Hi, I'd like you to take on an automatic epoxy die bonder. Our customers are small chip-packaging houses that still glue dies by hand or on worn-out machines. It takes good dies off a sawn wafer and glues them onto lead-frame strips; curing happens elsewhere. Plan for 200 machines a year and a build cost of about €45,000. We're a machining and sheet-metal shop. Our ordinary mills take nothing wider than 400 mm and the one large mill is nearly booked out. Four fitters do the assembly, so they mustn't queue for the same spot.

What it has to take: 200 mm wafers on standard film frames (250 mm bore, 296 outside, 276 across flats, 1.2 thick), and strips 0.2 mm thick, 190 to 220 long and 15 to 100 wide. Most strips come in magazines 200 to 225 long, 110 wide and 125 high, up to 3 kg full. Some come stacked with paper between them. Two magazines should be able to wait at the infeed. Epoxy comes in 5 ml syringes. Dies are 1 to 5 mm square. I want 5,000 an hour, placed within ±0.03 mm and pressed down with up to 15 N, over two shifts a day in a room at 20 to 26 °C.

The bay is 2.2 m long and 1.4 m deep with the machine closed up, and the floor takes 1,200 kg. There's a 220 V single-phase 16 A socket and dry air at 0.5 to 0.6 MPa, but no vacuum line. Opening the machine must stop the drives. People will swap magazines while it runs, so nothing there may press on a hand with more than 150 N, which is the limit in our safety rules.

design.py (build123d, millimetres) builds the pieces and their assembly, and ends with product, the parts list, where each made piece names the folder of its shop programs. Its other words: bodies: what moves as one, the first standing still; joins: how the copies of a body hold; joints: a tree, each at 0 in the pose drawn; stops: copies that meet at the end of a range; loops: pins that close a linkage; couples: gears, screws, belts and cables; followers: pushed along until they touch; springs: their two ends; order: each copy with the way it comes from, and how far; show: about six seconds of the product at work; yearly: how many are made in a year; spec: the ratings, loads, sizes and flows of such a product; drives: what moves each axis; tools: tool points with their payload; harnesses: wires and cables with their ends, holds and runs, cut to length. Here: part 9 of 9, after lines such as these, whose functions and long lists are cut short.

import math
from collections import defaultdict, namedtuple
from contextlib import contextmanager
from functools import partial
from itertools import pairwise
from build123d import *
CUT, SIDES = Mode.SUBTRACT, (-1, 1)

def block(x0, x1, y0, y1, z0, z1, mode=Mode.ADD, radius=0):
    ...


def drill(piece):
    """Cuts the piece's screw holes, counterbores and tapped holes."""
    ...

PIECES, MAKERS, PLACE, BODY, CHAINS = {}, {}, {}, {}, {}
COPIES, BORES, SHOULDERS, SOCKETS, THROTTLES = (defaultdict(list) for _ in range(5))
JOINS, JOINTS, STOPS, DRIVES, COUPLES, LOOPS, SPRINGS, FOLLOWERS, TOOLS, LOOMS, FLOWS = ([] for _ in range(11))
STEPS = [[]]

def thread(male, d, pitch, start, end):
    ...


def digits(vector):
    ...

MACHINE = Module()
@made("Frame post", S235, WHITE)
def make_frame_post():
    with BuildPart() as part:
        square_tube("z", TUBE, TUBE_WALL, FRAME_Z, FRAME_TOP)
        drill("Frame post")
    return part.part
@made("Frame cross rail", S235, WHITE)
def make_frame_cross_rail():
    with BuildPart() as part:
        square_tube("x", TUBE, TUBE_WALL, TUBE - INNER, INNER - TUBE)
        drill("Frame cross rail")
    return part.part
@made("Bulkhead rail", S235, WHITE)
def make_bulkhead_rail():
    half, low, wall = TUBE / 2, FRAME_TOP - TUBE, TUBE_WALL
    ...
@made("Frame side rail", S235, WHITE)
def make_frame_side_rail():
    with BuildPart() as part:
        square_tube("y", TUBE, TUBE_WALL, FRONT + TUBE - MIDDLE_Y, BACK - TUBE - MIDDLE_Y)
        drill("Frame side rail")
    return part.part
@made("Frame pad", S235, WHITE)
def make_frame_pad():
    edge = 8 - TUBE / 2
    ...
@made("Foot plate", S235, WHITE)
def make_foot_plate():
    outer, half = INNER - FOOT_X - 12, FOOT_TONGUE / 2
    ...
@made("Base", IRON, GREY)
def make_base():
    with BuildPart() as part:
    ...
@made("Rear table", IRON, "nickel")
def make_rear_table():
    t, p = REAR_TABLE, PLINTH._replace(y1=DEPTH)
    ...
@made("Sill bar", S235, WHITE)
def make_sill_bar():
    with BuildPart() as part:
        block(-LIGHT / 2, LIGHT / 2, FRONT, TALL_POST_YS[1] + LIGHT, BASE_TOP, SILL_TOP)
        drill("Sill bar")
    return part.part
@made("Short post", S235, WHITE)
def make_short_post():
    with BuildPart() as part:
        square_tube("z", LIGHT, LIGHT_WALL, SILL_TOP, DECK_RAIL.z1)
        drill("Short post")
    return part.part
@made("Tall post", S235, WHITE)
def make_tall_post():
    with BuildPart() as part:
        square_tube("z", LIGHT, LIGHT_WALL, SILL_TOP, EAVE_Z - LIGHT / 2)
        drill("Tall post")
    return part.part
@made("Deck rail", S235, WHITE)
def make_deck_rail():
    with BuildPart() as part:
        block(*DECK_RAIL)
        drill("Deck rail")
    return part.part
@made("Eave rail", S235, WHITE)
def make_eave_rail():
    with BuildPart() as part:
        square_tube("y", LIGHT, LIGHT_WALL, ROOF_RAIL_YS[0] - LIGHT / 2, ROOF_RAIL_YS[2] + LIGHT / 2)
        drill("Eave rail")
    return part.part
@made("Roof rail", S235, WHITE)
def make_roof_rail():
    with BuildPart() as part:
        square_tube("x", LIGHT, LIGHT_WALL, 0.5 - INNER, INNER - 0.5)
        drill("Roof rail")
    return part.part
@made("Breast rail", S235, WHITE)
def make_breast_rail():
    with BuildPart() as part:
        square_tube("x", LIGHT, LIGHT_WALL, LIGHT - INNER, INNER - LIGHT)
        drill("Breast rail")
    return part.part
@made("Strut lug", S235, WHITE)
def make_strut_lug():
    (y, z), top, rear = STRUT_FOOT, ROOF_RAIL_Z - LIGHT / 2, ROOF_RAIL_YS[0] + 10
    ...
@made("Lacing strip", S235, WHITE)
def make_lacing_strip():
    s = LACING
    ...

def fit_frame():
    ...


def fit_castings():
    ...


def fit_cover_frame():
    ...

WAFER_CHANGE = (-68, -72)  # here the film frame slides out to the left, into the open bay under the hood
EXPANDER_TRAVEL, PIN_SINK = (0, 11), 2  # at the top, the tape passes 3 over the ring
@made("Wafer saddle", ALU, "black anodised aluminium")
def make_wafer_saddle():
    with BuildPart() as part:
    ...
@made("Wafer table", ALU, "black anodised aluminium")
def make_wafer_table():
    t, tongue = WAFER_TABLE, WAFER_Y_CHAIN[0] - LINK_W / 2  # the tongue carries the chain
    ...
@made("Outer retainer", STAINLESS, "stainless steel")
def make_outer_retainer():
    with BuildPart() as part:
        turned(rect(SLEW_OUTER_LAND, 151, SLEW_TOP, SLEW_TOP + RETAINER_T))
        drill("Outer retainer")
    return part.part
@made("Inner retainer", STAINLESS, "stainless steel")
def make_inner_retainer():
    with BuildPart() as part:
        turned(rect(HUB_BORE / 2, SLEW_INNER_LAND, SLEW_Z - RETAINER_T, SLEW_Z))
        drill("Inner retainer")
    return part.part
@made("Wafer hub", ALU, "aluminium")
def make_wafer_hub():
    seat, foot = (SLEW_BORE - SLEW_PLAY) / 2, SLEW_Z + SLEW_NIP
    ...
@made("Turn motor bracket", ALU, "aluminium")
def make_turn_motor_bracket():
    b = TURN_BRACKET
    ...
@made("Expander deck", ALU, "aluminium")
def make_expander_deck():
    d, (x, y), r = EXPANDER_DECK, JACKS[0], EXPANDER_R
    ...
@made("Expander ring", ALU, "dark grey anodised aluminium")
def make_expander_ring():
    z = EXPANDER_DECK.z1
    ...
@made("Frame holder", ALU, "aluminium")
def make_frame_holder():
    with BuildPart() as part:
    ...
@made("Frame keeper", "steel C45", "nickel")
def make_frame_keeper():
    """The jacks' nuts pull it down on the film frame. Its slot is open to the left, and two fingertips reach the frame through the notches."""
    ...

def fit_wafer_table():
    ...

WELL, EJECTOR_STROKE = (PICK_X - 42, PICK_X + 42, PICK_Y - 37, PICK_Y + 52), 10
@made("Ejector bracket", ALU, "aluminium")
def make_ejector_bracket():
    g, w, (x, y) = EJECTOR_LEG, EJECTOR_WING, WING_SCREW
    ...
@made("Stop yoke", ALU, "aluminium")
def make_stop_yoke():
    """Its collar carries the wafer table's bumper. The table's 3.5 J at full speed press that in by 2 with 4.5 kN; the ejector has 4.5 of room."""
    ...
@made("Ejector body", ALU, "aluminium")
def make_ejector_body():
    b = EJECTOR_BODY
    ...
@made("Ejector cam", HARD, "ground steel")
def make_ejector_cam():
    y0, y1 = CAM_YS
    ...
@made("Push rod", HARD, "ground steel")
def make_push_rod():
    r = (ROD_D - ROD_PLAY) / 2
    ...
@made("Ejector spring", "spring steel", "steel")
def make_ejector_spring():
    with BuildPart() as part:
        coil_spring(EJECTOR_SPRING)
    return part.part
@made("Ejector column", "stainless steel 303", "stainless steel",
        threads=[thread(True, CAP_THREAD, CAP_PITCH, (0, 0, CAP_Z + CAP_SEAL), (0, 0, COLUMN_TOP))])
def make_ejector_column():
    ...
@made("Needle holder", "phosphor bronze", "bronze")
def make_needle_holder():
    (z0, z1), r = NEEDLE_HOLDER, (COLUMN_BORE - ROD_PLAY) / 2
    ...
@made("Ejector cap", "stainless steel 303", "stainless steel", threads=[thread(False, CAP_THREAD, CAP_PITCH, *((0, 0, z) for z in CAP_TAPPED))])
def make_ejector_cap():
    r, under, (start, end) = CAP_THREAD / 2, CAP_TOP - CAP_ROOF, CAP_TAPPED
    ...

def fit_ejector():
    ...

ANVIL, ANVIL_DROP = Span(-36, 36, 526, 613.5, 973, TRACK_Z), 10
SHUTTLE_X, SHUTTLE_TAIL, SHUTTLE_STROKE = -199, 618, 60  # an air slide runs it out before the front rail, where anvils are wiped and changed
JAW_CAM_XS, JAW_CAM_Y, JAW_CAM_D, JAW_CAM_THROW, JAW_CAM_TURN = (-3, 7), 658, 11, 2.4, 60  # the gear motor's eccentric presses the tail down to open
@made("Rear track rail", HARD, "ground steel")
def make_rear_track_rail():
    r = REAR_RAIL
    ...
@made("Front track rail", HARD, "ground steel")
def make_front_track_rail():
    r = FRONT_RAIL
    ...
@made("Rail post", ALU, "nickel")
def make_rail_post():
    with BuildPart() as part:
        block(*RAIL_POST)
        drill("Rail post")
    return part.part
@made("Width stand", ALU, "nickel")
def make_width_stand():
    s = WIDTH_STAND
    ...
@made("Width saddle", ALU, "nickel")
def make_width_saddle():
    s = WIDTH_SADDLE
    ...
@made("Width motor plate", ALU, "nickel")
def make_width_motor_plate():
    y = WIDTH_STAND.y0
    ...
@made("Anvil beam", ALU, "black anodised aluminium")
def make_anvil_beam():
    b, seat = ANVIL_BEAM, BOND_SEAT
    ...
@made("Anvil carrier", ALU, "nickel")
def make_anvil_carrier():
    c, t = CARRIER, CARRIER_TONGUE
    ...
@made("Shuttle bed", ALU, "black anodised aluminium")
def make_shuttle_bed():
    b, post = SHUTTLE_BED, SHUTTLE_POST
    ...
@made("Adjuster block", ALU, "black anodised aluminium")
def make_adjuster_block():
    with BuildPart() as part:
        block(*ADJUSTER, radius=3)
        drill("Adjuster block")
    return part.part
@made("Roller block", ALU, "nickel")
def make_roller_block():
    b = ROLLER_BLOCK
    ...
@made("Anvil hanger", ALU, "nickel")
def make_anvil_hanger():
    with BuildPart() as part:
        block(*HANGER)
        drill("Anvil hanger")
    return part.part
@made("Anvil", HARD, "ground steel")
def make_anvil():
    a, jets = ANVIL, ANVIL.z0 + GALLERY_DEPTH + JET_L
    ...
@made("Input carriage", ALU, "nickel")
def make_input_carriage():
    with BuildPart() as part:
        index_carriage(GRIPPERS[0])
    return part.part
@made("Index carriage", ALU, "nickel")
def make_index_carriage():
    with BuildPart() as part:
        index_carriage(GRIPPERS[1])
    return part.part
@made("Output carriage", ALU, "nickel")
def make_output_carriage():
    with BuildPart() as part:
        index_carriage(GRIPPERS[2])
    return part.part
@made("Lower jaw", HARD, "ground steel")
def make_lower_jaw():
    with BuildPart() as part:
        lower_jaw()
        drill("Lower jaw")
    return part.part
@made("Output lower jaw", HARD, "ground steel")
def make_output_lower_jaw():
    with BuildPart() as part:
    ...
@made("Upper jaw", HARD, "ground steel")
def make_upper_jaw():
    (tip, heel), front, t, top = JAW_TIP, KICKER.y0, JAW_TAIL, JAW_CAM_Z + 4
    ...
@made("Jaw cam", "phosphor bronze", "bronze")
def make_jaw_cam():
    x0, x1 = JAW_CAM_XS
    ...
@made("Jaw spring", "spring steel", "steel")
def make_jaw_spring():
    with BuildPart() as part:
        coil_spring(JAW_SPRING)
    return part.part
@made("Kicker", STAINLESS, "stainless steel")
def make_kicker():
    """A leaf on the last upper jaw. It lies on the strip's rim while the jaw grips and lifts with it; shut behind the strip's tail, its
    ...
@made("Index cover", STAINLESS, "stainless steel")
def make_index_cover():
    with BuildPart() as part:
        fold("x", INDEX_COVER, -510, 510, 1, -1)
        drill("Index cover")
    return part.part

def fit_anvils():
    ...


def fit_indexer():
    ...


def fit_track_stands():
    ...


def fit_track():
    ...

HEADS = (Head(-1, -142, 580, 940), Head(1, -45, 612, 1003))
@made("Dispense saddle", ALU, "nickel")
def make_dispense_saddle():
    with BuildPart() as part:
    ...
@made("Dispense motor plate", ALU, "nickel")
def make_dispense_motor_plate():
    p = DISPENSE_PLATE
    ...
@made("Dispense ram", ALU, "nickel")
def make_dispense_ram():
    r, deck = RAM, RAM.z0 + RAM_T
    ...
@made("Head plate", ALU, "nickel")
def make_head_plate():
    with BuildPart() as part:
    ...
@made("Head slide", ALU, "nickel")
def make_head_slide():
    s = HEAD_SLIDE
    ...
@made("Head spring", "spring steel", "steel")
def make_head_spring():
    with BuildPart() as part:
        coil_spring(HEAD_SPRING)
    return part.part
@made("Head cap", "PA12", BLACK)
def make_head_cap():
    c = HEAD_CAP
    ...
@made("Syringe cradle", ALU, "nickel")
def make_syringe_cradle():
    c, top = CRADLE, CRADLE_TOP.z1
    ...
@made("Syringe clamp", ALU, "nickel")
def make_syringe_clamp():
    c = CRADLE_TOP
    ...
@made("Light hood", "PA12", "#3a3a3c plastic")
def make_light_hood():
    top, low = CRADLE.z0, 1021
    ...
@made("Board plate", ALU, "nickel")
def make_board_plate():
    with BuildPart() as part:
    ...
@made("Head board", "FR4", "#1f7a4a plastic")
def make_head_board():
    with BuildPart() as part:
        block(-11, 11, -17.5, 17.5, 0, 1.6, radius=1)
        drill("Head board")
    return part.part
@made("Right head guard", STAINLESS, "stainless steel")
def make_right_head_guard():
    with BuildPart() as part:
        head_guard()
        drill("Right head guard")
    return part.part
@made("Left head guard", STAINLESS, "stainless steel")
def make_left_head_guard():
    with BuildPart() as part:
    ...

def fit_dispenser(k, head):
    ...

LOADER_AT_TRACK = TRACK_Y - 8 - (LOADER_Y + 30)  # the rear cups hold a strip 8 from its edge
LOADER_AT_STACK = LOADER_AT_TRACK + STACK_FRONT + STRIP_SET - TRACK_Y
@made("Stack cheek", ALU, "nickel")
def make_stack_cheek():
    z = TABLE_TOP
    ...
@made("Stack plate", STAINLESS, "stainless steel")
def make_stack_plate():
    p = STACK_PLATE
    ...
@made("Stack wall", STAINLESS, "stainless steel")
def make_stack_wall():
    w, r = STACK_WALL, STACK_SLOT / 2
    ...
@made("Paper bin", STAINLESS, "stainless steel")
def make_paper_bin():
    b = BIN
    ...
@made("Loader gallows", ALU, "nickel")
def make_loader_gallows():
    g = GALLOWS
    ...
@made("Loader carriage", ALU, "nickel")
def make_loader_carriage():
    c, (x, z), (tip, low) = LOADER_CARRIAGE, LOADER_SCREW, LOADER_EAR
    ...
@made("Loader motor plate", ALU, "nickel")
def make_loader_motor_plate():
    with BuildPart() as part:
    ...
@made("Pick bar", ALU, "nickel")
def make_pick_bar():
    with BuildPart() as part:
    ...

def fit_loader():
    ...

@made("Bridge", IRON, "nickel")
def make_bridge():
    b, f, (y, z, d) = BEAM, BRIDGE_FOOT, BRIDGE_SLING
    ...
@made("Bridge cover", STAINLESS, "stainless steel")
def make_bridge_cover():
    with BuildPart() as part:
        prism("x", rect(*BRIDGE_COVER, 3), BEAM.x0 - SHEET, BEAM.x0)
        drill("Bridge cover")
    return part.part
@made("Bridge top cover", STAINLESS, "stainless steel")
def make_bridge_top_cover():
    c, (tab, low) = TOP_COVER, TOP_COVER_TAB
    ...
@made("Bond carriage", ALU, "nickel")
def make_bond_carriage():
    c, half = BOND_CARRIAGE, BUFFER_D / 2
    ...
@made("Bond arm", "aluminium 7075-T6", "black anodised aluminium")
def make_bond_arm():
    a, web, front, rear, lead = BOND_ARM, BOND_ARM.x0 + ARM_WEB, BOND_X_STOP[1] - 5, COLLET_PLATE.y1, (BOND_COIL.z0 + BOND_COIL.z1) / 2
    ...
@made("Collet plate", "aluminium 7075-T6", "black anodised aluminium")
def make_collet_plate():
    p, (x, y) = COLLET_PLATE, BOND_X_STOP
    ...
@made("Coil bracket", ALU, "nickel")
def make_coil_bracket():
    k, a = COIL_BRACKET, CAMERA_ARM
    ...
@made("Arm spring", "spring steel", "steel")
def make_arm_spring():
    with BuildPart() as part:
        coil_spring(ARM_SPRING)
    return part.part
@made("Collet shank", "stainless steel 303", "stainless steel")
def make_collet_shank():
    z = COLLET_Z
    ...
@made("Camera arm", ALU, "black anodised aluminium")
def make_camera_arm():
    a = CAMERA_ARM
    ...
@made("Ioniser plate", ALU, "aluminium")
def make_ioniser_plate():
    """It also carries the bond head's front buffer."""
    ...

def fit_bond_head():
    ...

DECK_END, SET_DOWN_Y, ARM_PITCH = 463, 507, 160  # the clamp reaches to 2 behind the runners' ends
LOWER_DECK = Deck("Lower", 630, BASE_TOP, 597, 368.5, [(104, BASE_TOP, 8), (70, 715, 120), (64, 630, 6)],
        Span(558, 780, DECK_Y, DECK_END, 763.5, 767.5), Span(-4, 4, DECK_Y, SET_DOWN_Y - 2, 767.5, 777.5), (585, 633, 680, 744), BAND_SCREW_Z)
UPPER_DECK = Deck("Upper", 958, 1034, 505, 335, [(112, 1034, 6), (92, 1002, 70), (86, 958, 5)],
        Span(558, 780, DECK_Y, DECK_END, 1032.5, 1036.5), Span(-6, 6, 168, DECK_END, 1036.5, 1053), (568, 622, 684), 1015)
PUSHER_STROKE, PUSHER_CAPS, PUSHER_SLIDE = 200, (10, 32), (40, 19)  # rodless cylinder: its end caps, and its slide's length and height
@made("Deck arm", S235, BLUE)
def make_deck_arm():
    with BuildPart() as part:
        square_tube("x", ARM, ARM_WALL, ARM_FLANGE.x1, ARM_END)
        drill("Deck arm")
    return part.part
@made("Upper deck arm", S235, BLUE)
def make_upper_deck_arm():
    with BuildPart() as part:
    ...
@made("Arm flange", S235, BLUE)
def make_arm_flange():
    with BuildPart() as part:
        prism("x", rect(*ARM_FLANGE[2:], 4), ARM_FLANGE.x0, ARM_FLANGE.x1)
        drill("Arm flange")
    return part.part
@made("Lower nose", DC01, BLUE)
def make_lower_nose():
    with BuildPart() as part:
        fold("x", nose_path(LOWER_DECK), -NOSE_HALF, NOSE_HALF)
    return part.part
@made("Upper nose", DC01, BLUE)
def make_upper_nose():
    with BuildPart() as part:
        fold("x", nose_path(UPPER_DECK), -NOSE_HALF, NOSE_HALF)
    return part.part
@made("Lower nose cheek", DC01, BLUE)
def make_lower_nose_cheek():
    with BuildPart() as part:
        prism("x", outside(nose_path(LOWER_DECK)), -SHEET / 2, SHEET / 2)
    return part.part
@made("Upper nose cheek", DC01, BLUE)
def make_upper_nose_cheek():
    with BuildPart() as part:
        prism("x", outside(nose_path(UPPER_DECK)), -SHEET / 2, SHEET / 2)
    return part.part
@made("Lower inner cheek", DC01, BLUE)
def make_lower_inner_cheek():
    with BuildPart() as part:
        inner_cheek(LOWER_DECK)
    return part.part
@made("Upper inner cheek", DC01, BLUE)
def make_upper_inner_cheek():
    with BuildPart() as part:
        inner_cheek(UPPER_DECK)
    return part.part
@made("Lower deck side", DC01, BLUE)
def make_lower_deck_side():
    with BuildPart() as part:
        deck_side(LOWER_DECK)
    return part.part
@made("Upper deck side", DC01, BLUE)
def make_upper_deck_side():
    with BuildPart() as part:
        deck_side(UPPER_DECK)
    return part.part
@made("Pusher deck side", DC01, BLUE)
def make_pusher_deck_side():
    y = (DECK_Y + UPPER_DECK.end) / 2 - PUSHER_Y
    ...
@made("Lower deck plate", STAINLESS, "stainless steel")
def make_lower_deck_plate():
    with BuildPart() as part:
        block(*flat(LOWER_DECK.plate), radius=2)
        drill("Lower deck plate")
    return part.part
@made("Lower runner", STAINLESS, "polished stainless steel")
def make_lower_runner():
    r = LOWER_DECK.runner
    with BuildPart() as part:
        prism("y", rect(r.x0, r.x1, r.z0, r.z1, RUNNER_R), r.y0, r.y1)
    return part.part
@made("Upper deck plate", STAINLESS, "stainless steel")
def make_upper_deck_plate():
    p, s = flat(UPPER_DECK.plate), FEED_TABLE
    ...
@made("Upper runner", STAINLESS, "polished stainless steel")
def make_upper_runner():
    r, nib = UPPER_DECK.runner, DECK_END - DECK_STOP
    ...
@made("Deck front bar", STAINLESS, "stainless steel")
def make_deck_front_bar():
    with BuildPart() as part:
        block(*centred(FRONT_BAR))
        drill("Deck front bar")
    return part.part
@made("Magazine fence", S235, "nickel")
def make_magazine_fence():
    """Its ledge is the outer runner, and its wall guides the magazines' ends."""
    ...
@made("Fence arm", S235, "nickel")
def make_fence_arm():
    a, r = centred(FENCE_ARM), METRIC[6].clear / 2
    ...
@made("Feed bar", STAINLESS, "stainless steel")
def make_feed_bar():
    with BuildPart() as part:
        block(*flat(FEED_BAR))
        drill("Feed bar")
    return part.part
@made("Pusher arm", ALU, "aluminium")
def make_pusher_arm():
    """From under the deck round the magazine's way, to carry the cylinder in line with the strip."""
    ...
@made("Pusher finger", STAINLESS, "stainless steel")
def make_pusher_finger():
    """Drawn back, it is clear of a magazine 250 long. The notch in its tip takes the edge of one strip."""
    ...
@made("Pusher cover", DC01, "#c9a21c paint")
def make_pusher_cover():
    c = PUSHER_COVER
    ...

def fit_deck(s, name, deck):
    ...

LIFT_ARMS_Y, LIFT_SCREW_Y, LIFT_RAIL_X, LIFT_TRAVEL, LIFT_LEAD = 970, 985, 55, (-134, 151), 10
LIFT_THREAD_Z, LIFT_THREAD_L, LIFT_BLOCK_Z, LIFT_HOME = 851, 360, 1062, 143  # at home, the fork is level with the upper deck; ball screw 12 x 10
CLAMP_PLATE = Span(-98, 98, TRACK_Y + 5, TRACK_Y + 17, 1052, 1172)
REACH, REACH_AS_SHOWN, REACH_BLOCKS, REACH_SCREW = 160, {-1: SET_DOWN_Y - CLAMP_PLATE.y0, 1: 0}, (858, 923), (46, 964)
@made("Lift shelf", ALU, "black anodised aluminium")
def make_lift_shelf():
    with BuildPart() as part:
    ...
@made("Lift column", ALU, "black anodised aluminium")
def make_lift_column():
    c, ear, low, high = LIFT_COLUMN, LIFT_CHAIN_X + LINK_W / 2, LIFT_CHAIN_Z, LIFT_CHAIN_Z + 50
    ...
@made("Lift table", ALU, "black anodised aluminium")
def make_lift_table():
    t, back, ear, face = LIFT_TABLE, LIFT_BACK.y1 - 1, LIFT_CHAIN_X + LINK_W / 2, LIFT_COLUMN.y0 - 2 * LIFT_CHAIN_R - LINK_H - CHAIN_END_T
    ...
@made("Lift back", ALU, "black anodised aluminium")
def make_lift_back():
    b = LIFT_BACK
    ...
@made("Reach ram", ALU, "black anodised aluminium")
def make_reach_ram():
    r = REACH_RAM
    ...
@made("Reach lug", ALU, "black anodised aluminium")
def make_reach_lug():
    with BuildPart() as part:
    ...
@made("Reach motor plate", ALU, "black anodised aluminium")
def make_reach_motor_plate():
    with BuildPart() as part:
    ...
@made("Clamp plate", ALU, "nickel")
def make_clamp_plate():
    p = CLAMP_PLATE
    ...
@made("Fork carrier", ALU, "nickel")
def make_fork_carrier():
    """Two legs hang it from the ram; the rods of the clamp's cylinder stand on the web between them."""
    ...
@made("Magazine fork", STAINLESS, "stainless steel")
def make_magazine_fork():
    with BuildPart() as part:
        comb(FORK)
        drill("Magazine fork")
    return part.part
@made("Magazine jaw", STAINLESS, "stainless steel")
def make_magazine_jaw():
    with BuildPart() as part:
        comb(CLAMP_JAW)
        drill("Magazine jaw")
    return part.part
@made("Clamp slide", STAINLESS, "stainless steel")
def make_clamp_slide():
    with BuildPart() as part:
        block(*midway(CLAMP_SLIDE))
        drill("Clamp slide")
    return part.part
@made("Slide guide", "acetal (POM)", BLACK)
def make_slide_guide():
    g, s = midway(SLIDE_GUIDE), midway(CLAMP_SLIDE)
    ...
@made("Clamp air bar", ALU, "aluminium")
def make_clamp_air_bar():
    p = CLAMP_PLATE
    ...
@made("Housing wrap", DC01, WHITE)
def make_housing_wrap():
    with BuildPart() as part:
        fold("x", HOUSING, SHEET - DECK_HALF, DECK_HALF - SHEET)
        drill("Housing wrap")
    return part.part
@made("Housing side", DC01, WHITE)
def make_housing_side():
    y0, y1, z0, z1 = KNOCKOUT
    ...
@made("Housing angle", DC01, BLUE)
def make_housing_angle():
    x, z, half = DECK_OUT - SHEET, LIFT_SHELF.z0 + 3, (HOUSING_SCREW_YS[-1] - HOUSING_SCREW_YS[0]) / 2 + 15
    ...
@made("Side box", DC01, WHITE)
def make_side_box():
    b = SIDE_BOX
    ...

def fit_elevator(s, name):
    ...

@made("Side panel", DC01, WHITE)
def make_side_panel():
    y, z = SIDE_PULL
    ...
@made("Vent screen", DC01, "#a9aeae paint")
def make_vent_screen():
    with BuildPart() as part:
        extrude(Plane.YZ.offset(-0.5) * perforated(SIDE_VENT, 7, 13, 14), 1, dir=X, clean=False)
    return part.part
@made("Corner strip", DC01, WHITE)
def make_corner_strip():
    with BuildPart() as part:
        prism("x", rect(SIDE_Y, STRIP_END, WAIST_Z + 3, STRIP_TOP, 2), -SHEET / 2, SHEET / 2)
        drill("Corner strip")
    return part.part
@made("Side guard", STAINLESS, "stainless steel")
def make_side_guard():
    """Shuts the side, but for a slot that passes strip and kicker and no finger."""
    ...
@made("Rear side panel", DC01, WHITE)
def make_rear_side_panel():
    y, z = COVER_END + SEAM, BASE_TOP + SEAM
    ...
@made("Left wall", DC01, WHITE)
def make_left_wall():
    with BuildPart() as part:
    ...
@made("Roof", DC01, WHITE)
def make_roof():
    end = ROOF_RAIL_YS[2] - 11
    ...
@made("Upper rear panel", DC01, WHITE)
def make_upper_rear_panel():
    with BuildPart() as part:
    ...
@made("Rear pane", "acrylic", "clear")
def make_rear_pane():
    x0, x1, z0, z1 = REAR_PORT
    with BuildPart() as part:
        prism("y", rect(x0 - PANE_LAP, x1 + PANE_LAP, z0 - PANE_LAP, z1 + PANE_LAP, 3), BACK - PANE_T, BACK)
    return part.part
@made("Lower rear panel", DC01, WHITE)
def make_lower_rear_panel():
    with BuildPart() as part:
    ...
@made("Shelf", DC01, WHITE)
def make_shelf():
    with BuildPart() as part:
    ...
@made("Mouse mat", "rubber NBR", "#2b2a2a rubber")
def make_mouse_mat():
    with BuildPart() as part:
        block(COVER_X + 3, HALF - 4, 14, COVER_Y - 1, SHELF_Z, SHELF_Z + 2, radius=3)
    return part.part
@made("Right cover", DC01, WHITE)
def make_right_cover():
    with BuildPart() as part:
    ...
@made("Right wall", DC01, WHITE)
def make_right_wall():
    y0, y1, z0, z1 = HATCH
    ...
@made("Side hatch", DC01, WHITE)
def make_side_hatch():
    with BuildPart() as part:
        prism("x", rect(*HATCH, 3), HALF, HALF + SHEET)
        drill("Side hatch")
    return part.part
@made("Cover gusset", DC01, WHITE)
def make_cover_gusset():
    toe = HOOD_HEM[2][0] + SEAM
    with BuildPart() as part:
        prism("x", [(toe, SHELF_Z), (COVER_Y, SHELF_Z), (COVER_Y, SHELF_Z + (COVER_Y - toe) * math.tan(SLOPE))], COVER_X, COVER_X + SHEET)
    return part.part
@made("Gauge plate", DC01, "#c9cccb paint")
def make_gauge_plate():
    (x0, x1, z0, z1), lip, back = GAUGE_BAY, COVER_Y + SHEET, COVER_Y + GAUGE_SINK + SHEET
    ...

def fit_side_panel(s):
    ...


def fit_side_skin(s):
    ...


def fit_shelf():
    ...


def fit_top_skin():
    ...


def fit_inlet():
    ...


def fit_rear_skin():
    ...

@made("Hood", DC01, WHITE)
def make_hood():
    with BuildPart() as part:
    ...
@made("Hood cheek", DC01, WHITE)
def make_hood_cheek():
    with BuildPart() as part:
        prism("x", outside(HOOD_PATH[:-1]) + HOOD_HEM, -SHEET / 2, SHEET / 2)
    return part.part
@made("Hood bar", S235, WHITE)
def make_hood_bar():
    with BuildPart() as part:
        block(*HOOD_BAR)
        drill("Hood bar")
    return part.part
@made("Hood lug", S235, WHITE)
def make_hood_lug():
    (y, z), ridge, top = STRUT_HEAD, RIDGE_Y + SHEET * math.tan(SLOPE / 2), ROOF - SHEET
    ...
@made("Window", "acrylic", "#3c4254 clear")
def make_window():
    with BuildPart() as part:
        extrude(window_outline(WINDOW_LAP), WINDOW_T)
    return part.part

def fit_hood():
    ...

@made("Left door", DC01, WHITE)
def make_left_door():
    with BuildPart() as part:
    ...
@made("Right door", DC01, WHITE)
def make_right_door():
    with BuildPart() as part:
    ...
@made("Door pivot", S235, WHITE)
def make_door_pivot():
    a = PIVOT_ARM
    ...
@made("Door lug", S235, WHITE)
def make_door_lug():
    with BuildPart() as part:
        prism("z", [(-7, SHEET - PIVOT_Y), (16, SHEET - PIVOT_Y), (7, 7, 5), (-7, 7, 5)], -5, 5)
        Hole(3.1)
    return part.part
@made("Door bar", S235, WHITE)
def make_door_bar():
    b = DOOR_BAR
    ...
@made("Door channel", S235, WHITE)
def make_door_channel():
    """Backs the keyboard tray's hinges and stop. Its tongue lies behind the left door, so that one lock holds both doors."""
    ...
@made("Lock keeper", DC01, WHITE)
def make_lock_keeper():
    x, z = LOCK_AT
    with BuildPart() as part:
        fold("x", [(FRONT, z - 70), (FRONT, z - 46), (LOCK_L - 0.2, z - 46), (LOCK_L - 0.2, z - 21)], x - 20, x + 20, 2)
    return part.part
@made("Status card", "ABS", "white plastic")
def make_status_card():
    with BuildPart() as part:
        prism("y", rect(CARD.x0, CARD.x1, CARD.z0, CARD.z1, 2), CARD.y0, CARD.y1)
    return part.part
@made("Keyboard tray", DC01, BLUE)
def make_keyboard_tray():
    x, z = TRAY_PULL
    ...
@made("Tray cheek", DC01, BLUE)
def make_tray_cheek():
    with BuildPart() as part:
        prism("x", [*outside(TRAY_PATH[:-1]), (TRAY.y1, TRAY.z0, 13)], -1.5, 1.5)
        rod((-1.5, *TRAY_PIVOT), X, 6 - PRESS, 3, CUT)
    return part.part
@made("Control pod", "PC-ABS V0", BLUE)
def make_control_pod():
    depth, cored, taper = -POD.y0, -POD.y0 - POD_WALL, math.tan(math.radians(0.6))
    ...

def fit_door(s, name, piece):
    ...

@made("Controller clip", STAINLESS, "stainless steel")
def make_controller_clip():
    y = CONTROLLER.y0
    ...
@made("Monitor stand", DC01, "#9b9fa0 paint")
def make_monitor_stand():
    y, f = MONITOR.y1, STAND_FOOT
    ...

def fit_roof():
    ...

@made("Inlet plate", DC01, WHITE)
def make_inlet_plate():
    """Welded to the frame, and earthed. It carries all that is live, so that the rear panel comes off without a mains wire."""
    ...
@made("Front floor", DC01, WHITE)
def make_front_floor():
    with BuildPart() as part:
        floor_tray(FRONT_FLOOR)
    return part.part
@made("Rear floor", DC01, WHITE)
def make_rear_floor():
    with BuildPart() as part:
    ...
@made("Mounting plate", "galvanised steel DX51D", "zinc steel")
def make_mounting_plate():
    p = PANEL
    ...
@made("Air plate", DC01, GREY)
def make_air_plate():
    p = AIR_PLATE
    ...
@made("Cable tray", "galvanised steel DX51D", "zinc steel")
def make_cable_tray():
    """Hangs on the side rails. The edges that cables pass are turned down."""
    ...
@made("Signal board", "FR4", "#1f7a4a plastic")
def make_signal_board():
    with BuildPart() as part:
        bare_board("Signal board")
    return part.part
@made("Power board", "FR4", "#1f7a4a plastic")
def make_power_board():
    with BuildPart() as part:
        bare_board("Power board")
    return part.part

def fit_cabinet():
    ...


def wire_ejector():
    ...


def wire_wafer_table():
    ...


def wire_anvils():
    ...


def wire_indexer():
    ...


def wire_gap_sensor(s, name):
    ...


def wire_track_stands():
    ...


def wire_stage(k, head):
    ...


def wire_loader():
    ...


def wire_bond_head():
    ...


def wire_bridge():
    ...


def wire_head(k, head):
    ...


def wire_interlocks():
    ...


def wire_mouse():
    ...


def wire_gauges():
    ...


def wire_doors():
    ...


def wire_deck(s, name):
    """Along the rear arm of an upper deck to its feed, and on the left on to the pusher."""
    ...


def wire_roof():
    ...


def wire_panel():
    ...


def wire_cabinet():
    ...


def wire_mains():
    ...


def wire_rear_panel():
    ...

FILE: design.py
# ---------------------------------------------------------------- the whole machine


def fit_machine():
    fit_frame()
    fit_cabinet()
    wire_panel()
    wire_cabinet()
    fit_castings()
    fit_ejector()
    wire_ejector()
    fit_wafer_table()
    wire_wafer_table()
    fit_anvils()
    wire_anvils()
    fit_indexer()
    wire_indexer()
    fit_track_stands()
    wire_track_stands()
    for k, head in enumerate(HEADS, 1):
        fit_dispenser(k, head)
        wire_stage(k, head)
    fit_loader()
    fit_bond_head()
    wire_loader()
    wire_bond_head()
    fit_cover_frame()
    wire_bridge()
    fit_track()
    for s, name in zip(SIDES, ("input", "output")):
        fit_side_skin(s)
        wire_gap_sensor(s, name)
    fit_shelf()
    wire_mouse()
    fit_door(1, "right door", "Right door")
    fit_door(-1, "left door", "Left door")
    wire_doors()
    fit_top_skin()
    wire_gauges()
    fit_roof()
    wire_roof()
    for k, head in enumerate(HEADS, 1):
        wire_head(k, head)
    fit_hood()
    wire_interlocks()
    for s, name in zip(SIDES, ("input", "output")):
        fit_deck(s, name, LOWER_DECK)
        fit_deck(s, name, UPPER_DECK)
        wire_deck(s, name)
        fit_elevator(s, name)
    fit_inlet()
    wire_mains()
    fit_rear_skin()
    wire_rear_panel()
    for s in SIDES:
        fit_side_panel(s)
    for piece, entry in PIECES.items():
        tapped = [thread(False, b.d, b.pitch, b.at, digits(Vector(b.at) + Vector(b.way) * b.thread)) for b in BORES[piece] if b.thread]
        if tapped and "grams" in entry:
            entry["threads"] = entry.get("threads", []) + tapped


def copies(piece):
    """The piece at each of its places."""
    shape = MAKERS[piece]()
    if "grams" in PIECES[piece] and (BORES[piece] or SOCKETS[piece]):
        with BuildPart() as unit:
            add(shape)
            for socket in SOCKETS[piece]:
                block(*socket, CUT)
            drill(piece)
        shape = unit.part
    return [PLACE[copy] * shape for copy in COPIES[piece]]


fit_machine()

if __name__ == "__main__":
    assembly = Compound(children=[
        *copies("Frame post"),  # Frame post
        *copies("Frame side rail"),  # Frame side rail
        *copies("Frame cross rail"),  # Frame cross rail
        *copies("Bulkhead rail"),  # Bulkhead rail
        *copies("Inlet plate"),  # Inlet plate
        *copies("Frame pad"),  # Frame pad
        *copies("Foot plate"),  # Foot plate
        *copies("Castor"),  # Castor
        *copies("Levelling foot"),  # Levelling foot
        *copies("Foot nut"),  # Foot nut
        *copies("Front floor"),  # Front floor
        *copies("Rear floor"),  # Rear floor
        *copies("Air plate"),  # Air plate
        *copies("Valve manifold"),  # Valve manifold
        *copies("Cap screw M4x20"),  # Cap screw M4x20
        *copies("Vacuum manifold"),  # Vacuum manifold
        *copies("Computer"),  # Computer
        *copies("Button screw M4x6"),  # Button screw M4x6
        *copies("Mounting plate"),  # Mounting plate
        *copies("Cable duct"),  # Cable duct
        *copies("DIN rail"),  # DIN rail
        *copies("Servo drive"),  # Servo drive
        *copies("Stepper drive"),  # Stepper drive
        *copies("Supply 48 V"),  # Supply 48 V
        *copies("Contactor"),  # Contactor
        *copies("Mains terminals"),  # Mains terminals
        *copies("Mains filter"),  # Mains filter
        *copies("Breaker"),  # Breaker
        *copies("Supply 24 V"),  # Supply 24 V
        *copies("Control terminals"),  # Control terminals
        *copies("Safety relay"),  # Safety relay
        *copies("Board carrier"),  # Board carrier
        *copies("Signal board"),  # Signal board
        *copies("Power board"),  # Power board
        *copies("Grommet 38x2.5"),  # Grommet 38x2.5
        *copies("Button screw M5x12"),  # Button screw M5x12
        *copies("Cable tray"),  # Cable tray
        *copies("Earth screw"),  # Earth screw
        *copies("Base"),  # Base
        *copies("Cap screw M12x45"),  # Cap screw M12x45
        *copies("Rear table"),  # Rear table
        *copies("Ejector bracket"),  # Ejector bracket
        *copies("Air slide"),  # Air slide
        *copies("Air slide table"),  # Air slide table
        *copies("Ejector body"),  # Ejector body
        *copies("Needle motor"),  # Needle motor
        *copies("Needle motor shaft"),  # Needle motor shaft
        *copies("Ejector cam"),  # Ejector cam
        *copies("Set screw M3x3"),  # Set screw M3x3
        *copies("Cap screw M2.5x30"),  # Cap screw M2.5x30
        *copies("Push rod"),  # Push rod
        *copies("Rod clip"),  # Rod clip
        *copies("Ejector spring"),  # Ejector spring
        *copies("O-ring 3.3x1"),  # O-ring 3.3x1
        *copies("Ejector column"),  # Ejector column
        *copies("Needle holder"),  # Needle holder
        *copies("Ejector needle"),  # Ejector needle
        *copies("O-ring 12x1.5"),  # O-ring 12x1.5
        *copies("Ejector cap"),  # Ejector cap
        *copies("Cap screw M3x50"),  # Cap screw M3x50
        *copies("Air elbow"),  # Air elbow
        *copies("Ejector adjuster"),  # Ejector adjuster
        *copies("Cap screw M6x25"),  # Cap screw M6x25
        *copies("Stop yoke"),  # Stop yoke
        *copies("Cap screw M8x18"),  # Cap screw M8x18
        *copies("Table bumper"),  # Table bumper
        *copies("Wafer X rail"),  # Wafer X rail
        *copies("Cap screw M4x16"),  # Cap screw M4x16
        *copies("Guide block 15x28"),  # Guide block 15x28
        *copies("Tape scale 320"),  # Tape scale 320
        *copies("Wafer chain"),  # Wafer chain
        *copies("Chain end"),  # Chain end
        *copies("Button screw M3x6"),  # Button screw M3x6
        *copies("Magnet track 384"),  # Magnet track 384
        *copies("Button screw M4x10"),  # Button screw M4x10
        *copies("Motor coil 120 N"),  # Motor coil 120 N
        *copies("Wafer saddle"),  # Wafer saddle
        *copies("Read head 28"),  # Read head 28
        *copies("Cap screw M3x20"),  # Cap screw M3x20
        *copies("Y axis rail"),  # Y axis rail
        *copies("Wafer table"),  # Wafer table
        *copies("Cap screw M4x10"),  # Cap screw M4x10
        *copies("Wafer hub"),  # Wafer hub
        *copies("Wafer bearing inner"),  # Wafer bearing inner
        *copies("Wafer bearing outer"),  # Wafer bearing outer
        *copies("Inner retainer"),  # Inner retainer
        *copies("Cap screw M3x8"),  # Cap screw M3x8
        *copies("Outer retainer"),  # Outer retainer
        *copies("Turn motor bracket"),  # Turn motor bracket
        *copies("Turn motor"),  # Turn motor
        *copies("Turn motor shaft"),  # Turn motor shaft
        *copies("Home sensor"),  # Home sensor
        *copies("Stop bolt 8x20"),  # Stop bolt 8x20
        *copies("Turn pinion"),  # Turn pinion
        *copies("Cap screw M5x16"),  # Cap screw M5x16
        *copies("Turn belt"),  # Turn belt
        *copies("Expander deck"),  # Expander deck
        *copies("Expander motor"),  # Expander motor
        *copies("Expander motor screw"),  # Expander motor screw
        *copies("Jack pulley"),  # Jack pulley
        *copies("Jack bearing outer"),  # Jack bearing outer
        *copies("Jack bearing inner"),  # Jack bearing inner
        *copies("Jack screw"),  # Jack screw
        *copies("Expander ring"),  # Expander ring
        *copies("Roller hub"),  # Roller hub
        *copies("Roller"),  # Roller
        *copies("Expander belt"),  # Expander belt
        *copies("Frame holder"),  # Frame holder
        *copies("Holder pin"),  # Holder pin
        *copies("Dicing tape"),  # Dicing tape
        *copies("Wafer"),  # Wafer
        *copies("Film frame"),  # Film frame
        *copies("Frame keeper"),  # Frame keeper
        *copies("Jack nut"),  # Jack nut
        *copies("Cap screw M3x12"),  # Cap screw M3x12
        *copies("Anvil rail"),  # Anvil rail
        *copies("Guide block 12x13"),  # Guide block 12x13
        *copies("Air cylinder 15"),  # Air cylinder 15
        *copies("Cylinder rods 15"),  # Cylinder rods 15
        *copies("Reducing valve"),  # Reducing valve
        *copies("Throttle valve"),  # Throttle valve
        *copies("Anvil hanger"),  # Anvil hanger
        *copies("Anvil beam"),  # Anvil beam
        *copies("Air fitting"),  # Air fitting
        *copies("Anvil stop screw"),  # Anvil stop screw
        *copies("Nut M4"),  # Nut M4
        *copies("Shuttle bed"),  # Shuttle bed
        *copies("Shuttle slide"),  # Shuttle slide
        *copies("Shuttle slide table"),  # Shuttle slide table
        *copies("Cap screw M3x14"),  # Cap screw M3x14
        *copies("Anvil carrier"),  # Anvil carrier
        *copies("Presence sensor"),  # Presence sensor
        *copies("Anvil seal"),  # Anvil seal
        *copies("Anvil"),  # Anvil
        *copies("Index rail"),  # Index rail
        *copies("Guide block 15x16"),  # Guide block 15x16
        *copies("Magnet track 336"),  # Magnet track 336
        *copies("Motor coil 45 N"),  # Motor coil 45 N
        *copies("Cap screw M4x30"),  # Cap screw M4x30
        *copies("Input carriage"),  # Input carriage
        *copies("Read head 16"),  # Read head 16
        *copies("Cap screw M3x6"),  # Cap screw M3x6
        *copies("Lower jaw"),  # Lower jaw
        *copies("Jaw motor"),  # Jaw motor
        *copies("Jaw motor shaft"),  # Jaw motor shaft
        *copies("Cap screw M2x6"),  # Cap screw M2x6
        *copies("Upper jaw"),  # Upper jaw
        *copies("Jaw spring"),  # Jaw spring
        *copies("Jaw pivot"),  # Jaw pivot
        *copies("Jaw cam"),  # Jaw cam
        *copies("Index carriage"),  # Index carriage
        *copies("Output carriage"),  # Output carriage
        *copies("Output lower jaw"),  # Output lower jaw
        *copies("Kicker"),  # Kicker
        *copies("Rail post"),  # Rail post
        *copies("Width stand"),  # Width stand
        *copies("Width rail"),  # Width rail
        *copies("Width saddle"),  # Width saddle
        *copies("Ball nut"),  # Ball nut
        *copies("Width motor plate"),  # Width motor plate
        *copies("Screw motor"),  # Screw motor
        *copies("Ball screw 180"),  # Ball screw 180
        *copies("Index cover"),  # Index cover
        *copies("Dispense X rail"),  # Dispense X rail
        *copies("Tape scale 97"),  # Tape scale 97
        *copies("Magnet track 144"),  # Magnet track 144
        *copies("Motor coil 60 N"),  # Motor coil 60 N
        *copies("Dispense saddle"),  # Dispense saddle
        *copies("Dispense Y rail"),  # Dispense Y rail
        *copies("Dispense ram"),  # Dispense ram
        *copies("Dispense motor plate"),  # Dispense motor plate
        *copies("Dispense 1 chain"),  # Dispense 1 chain
        *copies("Head plate"),  # Head plate
        *copies("Dispense Z rail"),  # Dispense Z rail
        *copies("Head slide"),  # Head slide
        *copies("Dispense Z magnet"),  # Dispense Z magnet
        *copies("Dispense Z bobbin"),  # Dispense Z bobbin
        *copies("Head spring"),  # Head spring
        *copies("Head cap"),  # Head cap
        *copies("Left head guard"),  # Left head guard
        *copies("Syringe cradle"),  # Syringe cradle
        *copies("Light hood"),  # Light hood
        *copies("Head camera"),  # Head camera
        *copies("Board plate"),  # Board plate
        *copies("Head board"),  # Head board
        *copies("Syringe"),  # Syringe
        *copies("Syringe clamp"),  # Syringe clamp
        *copies("Touch sensor"),  # Touch sensor
        *copies("Hood light"),  # Hood light
        *copies("Dispense 2 chain"),  # Dispense 2 chain
        *copies("Right head guard"),  # Right head guard
        *copies("Loader gallows"),  # Loader gallows
        *copies("Stack cheek"),  # Stack cheek
        *copies("Stack plate"),  # Stack plate
        *copies("Stack wall"),  # Stack wall
        *copies("Paper bin"),  # Paper bin
        *copies("Stack pin"),  # Stack pin
        *copies("Loader rail"),  # Loader rail
        *copies("Loader carriage"),  # Loader carriage
        *copies("Loader motor plate"),  # Loader motor plate
        *copies("Ball screw 330"),  # Ball screw 330
        *copies("Air cylinder 150"),  # Air cylinder 150
        *copies("Cylinder rods 150"),  # Cylinder rods 150
        *copies("Pick bar"),  # Pick bar
        *copies("Port plug"),  # Port plug
        *copies("Suction cup"),  # Suction cup
        *copies("Vacuum switch"),  # Vacuum switch
        *copies("Bridge"),  # Bridge
        *copies("Bridge cover"),  # Bridge cover
        *copies("Bridge top cover"),  # Bridge top cover
        *copies("Magnet track 480"),  # Magnet track 480
        *copies("Motor coil 210 N"),  # Motor coil 210 N
        *copies("Bond carriage"),  # Bond carriage
        *copies("Read head 10"),  # Read head 10
        *copies("Bond Z rail"),  # Bond Z rail
        *copies("Guide block 9x10"),  # Guide block 9x10
        *copies("Bond Z yoke"),  # Bond Z yoke
        *copies("Bond Z coil"),  # Bond Z coil
        *copies("Bond arm"),  # Bond arm
        *copies("Bond X rail"),  # Bond X rail
        *copies("Guide block 7x8"),  # Guide block 7x8
        *copies("Collet plate"),  # Collet plate
        *copies("Bond X magnet"),  # Bond X magnet
        *copies("Bond X bobbin"),  # Bond X bobbin
        *copies("Collet motor"),  # Collet motor
        *copies("Collet motor shaft"),  # Collet motor shaft
        *copies("Collet shank"),  # Collet shank
        *copies("Collet tip"),  # Collet tip
        *copies("Spring anchor"),  # Spring anchor
        *copies("Coil bracket"),  # Coil bracket
        *copies("Arm spring"),  # Arm spring
        *copies("Bond chain"),  # Bond chain
        *copies("Camera arm"),  # Camera arm
        *copies("Camera"),  # Camera
        *copies("Ioniser plate"),  # Ioniser plate
        *copies("Ioniser"),  # Ioniser
        *copies("Bond buffer"),  # Bond buffer
        *copies("Sill bar"),  # Sill bar
        *copies("Short post"),  # Short post
        *copies("Tall post"),  # Tall post
        *copies("Deck rail"),  # Deck rail
        *copies("Eave rail"),  # Eave rail
        *copies("Breast rail"),  # Breast rail
        *copies("Roof rail"),  # Roof rail
        *copies("Strut lug"),  # Strut lug
        *copies("Lacing strip"),  # Lacing strip
        *copies("Rear track rail"),  # Rear track rail
        *copies("Front track rail"),  # Front track rail
        *copies("Adjuster block"),  # Adjuster block
        *copies("Roller block"),  # Roller block
        *copies("Corner strip"),  # Corner strip
        *copies("Side guard"),  # Side guard
        *copies("Gap sensor"),  # Gap sensor
        *copies("Rear side panel"),  # Rear side panel
        *copies("Shelf"),  # Shelf
        *copies("Mouse mat"),  # Mouse mat
        *copies("Mouse"),  # Mouse
        *copies("Door pivot"),  # Door pivot
        *copies("Door pin"),  # Door pin
        *copies("Door magnet"),  # Door magnet
        *copies("Door switch"),  # Door switch
        *copies("Right door"),  # Right door
        *copies("Door lug"),  # Door lug
        *copies("Door bar"),  # Door bar
        *copies("Door channel"),  # Door channel
        *copies("Control pod"),  # Control pod
        *copies("Pod insert"),  # Pod insert
        *copies("Stop shroud"),  # Stop shroud
        *copies("Stop switch"),  # Stop switch
        *copies("Stop switch back"),  # Stop switch back
        *copies("Stop button"),  # Stop button
        *copies("On button"),  # On button
        *copies("Button back"),  # Button back
        *copies("Off button"),  # Off button
        *copies("Pilot lamp"),  # Pilot lamp
        *copies("Panel nut"),  # Panel nut
        *copies("Earth socket"),  # Earth socket
        *copies("Keyboard tray"),  # Keyboard tray
        *copies("Tray cheek"),  # Tray cheek
        *copies("Keyboard"),  # Keyboard
        *copies("Tray hinge"),  # Tray hinge
        *copies("Tray hinge shaft"),  # Tray hinge shaft
        *copies("Lock keeper"),  # Lock keeper
        *copies("Left door"),  # Left door
        *copies("Lock housing"),  # Lock housing
        *copies("Lock nut"),  # Lock nut
        *copies("Lock plug"),  # Lock plug
        *copies("Status card"),  # Status card
        *copies("Left wall"),  # Left wall
        *copies("Roof"),  # Roof
        *copies("Right cover"),  # Right cover
        *copies("Right wall"),  # Right wall
        *copies("Gauge plate"),  # Gauge plate
        *copies("Cover gusset"),  # Cover gusset
        *copies("Grommet 8x1.5"),  # Grommet 8x1.5
        *copies("Gauge"),  # Gauge
        *copies("Gauge face"),  # Gauge face
        *copies("Side hatch"),  # Side hatch
        *copies("Controller"),  # Controller
        *copies("Controller display"),  # Controller display
        *copies("Controller button"),  # Controller button
        *copies("Controller clip"),  # Controller clip
        *copies("Monitor stand"),  # Monitor stand
        *copies("Monitor"),  # Monitor
        *copies("Monitor screen"),  # Monitor screen
        *copies("Lamp foot"),  # Lamp foot
        *copies("Lamp pole"),  # Lamp pole
        *copies("Lamp base"),  # Lamp base
        *copies("Green tier"),  # Green tier
        *copies("Amber tier"),  # Amber tier
        *copies("Red tier"),  # Red tier
        *copies("Lamp cap"),  # Lamp cap
        *copies("Hood switch"),  # Hood switch
        *copies("Hood"),  # Hood
        *copies("Hood cheek"),  # Hood cheek
        *copies("Hood bar"),  # Hood bar
        *copies("Hood lug"),  # Hood lug
        *copies("Gas spring tube"),  # Gas spring tube
        *copies("Gas spring rod"),  # Gas spring rod
        *copies("Strut pin"),  # Strut pin
        *copies("Window"),  # Window
        *copies("Hood handle"),  # Hood handle
        *copies("Hood switch magnet"),  # Hood switch magnet
        *copies("Hinge fixed leaf"),  # Hinge fixed leaf
        *copies("Hinge hood leaf"),  # Hinge hood leaf
        *copies("Arm flange"),  # Arm flange
        *copies("Deck arm"),  # Deck arm
        *copies("Lower nose"),  # Lower nose
        *copies("Lower inner cheek"),  # Lower inner cheek
        *copies("Lower nose cheek"),  # Lower nose cheek
        *copies("Lower deck side"),  # Lower deck side
        *copies("Lower deck plate"),  # Lower deck plate
        *copies("Lower runner"),  # Lower runner
        *copies("Upper deck arm"),  # Upper deck arm
        *copies("Upper nose"),  # Upper nose
        *copies("Upper inner cheek"),  # Upper inner cheek
        *copies("Upper nose cheek"),  # Upper nose cheek
        *copies("Pusher deck side"),  # Pusher deck side
        *copies("Upper deck plate"),  # Upper deck plate
        *copies("Upper runner"),  # Upper runner
        *copies("Deck front bar"),  # Deck front bar
        *copies("Magazine fence"),  # Magazine fence
        *copies("Fence arm"),  # Fence arm
        *copies("Fence knob"),  # Fence knob
        *copies("Feed cylinder"),  # Feed cylinder
        *copies("Feed slide"),  # Feed slide
        *copies("Feed bar"),  # Feed bar
        *copies("Deck pin"),  # Deck pin
        *copies("Pusher arm"),  # Pusher arm
        *copies("Pusher cylinder"),  # Pusher cylinder
        *copies("Pusher slide"),  # Pusher slide
        *copies("Pusher finger"),  # Pusher finger
        *copies("Pusher cover"),  # Pusher cover
        *copies("Housing angle"),  # Housing angle
        *copies("Lift column"),  # Lift column
        *copies("Lift shelf"),  # Lift shelf
        *copies("Lift rail"),  # Lift rail
        *copies("Lift chain"),  # Lift chain
        *copies("Lift table"),  # Lift table
        *copies("Lift back"),  # Lift back
        *copies("Reach rail"),  # Reach rail
        *copies("Reach ram"),  # Reach ram
        *copies("Reach lug"),  # Reach lug
        *copies("Reach motor plate"),  # Reach motor plate
        *copies("Ball screw 198"),  # Ball screw 198
        *copies("Fork carrier"),  # Fork carrier
        *copies("Magazine fork"),  # Magazine fork
        *copies("Clamp plate"),  # Clamp plate
        *copies("Air cylinder 100"),  # Air cylinder 100
        *copies("Cylinder rods 100"),  # Cylinder rods 100
        *copies("Magazine jaw"),  # Magazine jaw
        *copies("Clamp slide"),  # Clamp slide
        *copies("Clamp air bar"),  # Clamp air bar
        *copies("Throttle elbow"),  # Throttle elbow
        *copies("Slide guide"),  # Slide guide
        *copies("Lift screw"),  # Lift screw
        *copies("Lift nut"),  # Lift nut
        *copies("Fixed support"),  # Fixed support
        *copies("Fixed support ring"),  # Fixed support ring
        *copies("Lift lock nut"),  # Lift lock nut
        *copies("Lift coupling"),  # Lift coupling
        *copies("Lift motor"),  # Lift motor
        *copies("Lift motor shaft"),  # Lift motor shaft
        *copies("Housing side"),  # Housing side
        *copies("Housing wrap"),  # Housing wrap
        *copies("Upper deck side"),  # Upper deck side
        *copies("Side box"),  # Side box
        *copies("Side handle"),  # Side handle
        *copies("Isolator"),  # Isolator
        *copies("Isolator knob"),  # Isolator knob
        *copies("Mains gland"),  # Mains gland
        *copies("Mains gland back"),  # Mains gland back

        *copies("Upper rear panel"),  # Upper rear panel
        *copies("Rear pane"),  # Rear pane
        *copies("Lower rear panel"),  # Lower rear panel
        *copies("Fan"),  # Fan
        *copies("Regulator"),  # Regulator
        *copies("Side panel"),  # Side panel
        *copies("Vent screen"),  # Vent screen
        *copies("Side pull"),  # Side pull
    ])

product = {
    "name": "Automatic epoxy die bonder",
    "yearly": 200,
    "pieces": PIECES,
    "bodies": {body: [copy for copy in BODY if BODY[copy] == body] for body in dict.fromkeys(BODY.values())},
    "joins": JOINS,
    "joints": JOINTS,
    "stops": STOPS,
    "loops": LOOPS,
    "couples": COUPLES,
    "followers": FOLLOWERS,
    "springs": SPRINGS,
    "drives": DRIVES,
    "tools": TOOLS,
    "harnesses": [loom.entry() for loom in LOOMS],
    "order": STEPS[0],
    "show": [
        {"move": {"hood": 70, "input reach": -REACH_AS_SHOWN[-1], "input clamp": 30, "output clamp": -12, "anvils": -ANVIL_DROP, "anvil shuttle": -SHUTTLE_STROKE},
                "seconds": 1.2},
        {"move": {"input lift": LIFT_HOME, "input feed": 160, "index 2": -25, "index 3": -20, "dispense 2 y": -20, "wafer x": 45, "wafer y": -35,
                "wafer turn": 4}, "seconds": 0.8},
        {"move": {"dispense 1 z": -17, "dispense 2 z": -17, "bond z": -62, "anvils": 0, "input reach": -REACH - REACH_AS_SHOWN[-1], "index 1": -115,
                "jaw cam 1": JAW_CAM_TURN, "jaw cam 2": JAW_CAM_TURN, "jaw cam 3": JAW_CAM_TURN}, "seconds": 0.6},
        {"move": {"dispense 1 x": 12, "dispense 2 x": 15, "dispense 1 y": 6, "needle cam": 40, "input lift": LIFT_TRAVEL[1], "input clamp": -12},
                "seconds": 0.3},
        {"move": {"dispense 1 z": 0, "dispense 2 z": 0, "bond z": 0, "needle cam": 0, "input reach": -REACH_AS_SHOWN[-1], "ejector lift": -EJECTOR_STROKE},
                "seconds": 0.5},
        {"move": {"bond y": 265, "bond x": 1.5, "collet turn": 90, "wafer x": -45, "input lift": 0, "loader y": LOADER_AT_STACK}, "seconds": 0.6},
        {"move": {"bond z": -12, "pusher": PUSHER_STROKE, "loader z": 90}, "seconds": 0.4},
        {"move": {"bond z": 0, "pusher": 0, "loader z": 0, "jaw cam 1": 0, "jaw cam 2": 0, "jaw cam 3": 0}, "seconds": 0.4},
        {"move": {"bond y": 0, "bond x": 0, "collet turn": 0, "index 1": 110, "index 2": 40, "index 3": 205, "wafer y": 35,
                "loader y": LOADER_AT_TRACK, "anvils": -ANVIL_DROP}, "seconds": 0.7},
        {"move": {"index 1": 30, "index 3": 100, "wafer x": WAFER_CHANGE[0], "wafer y": WAFER_CHANGE[1], "wafer turn": 0, "loader z": 140}, "seconds": 0.4},
        {"move": {"output lift": -128, "output feed": 140, "loader z": 0, "expander": EXPANDER_TRAVEL[1], "track width": -45}, "seconds": 0.7},
        {"move": {"output reach": SET_DOWN_Y - CLAMP_PLATE.y0}, "seconds": 0.6},
    ],
    "spec": {
        "grams": 900000,
        "size": [1975, 1255, 1750],
        "volts": 220,
        "watts": 1800,
        "wafer": 200,
        "bar": 6,
        "range_c": [20, 26],
        "flows": FLOWS,
        "mates": [["Wafer-1", "wafer 200"], ["Film frame-1", "film frame 200"], ["Frame keeper-1", "frame slots 200"], ["Monitor stand-1", "VESA 100"]],
    },
}
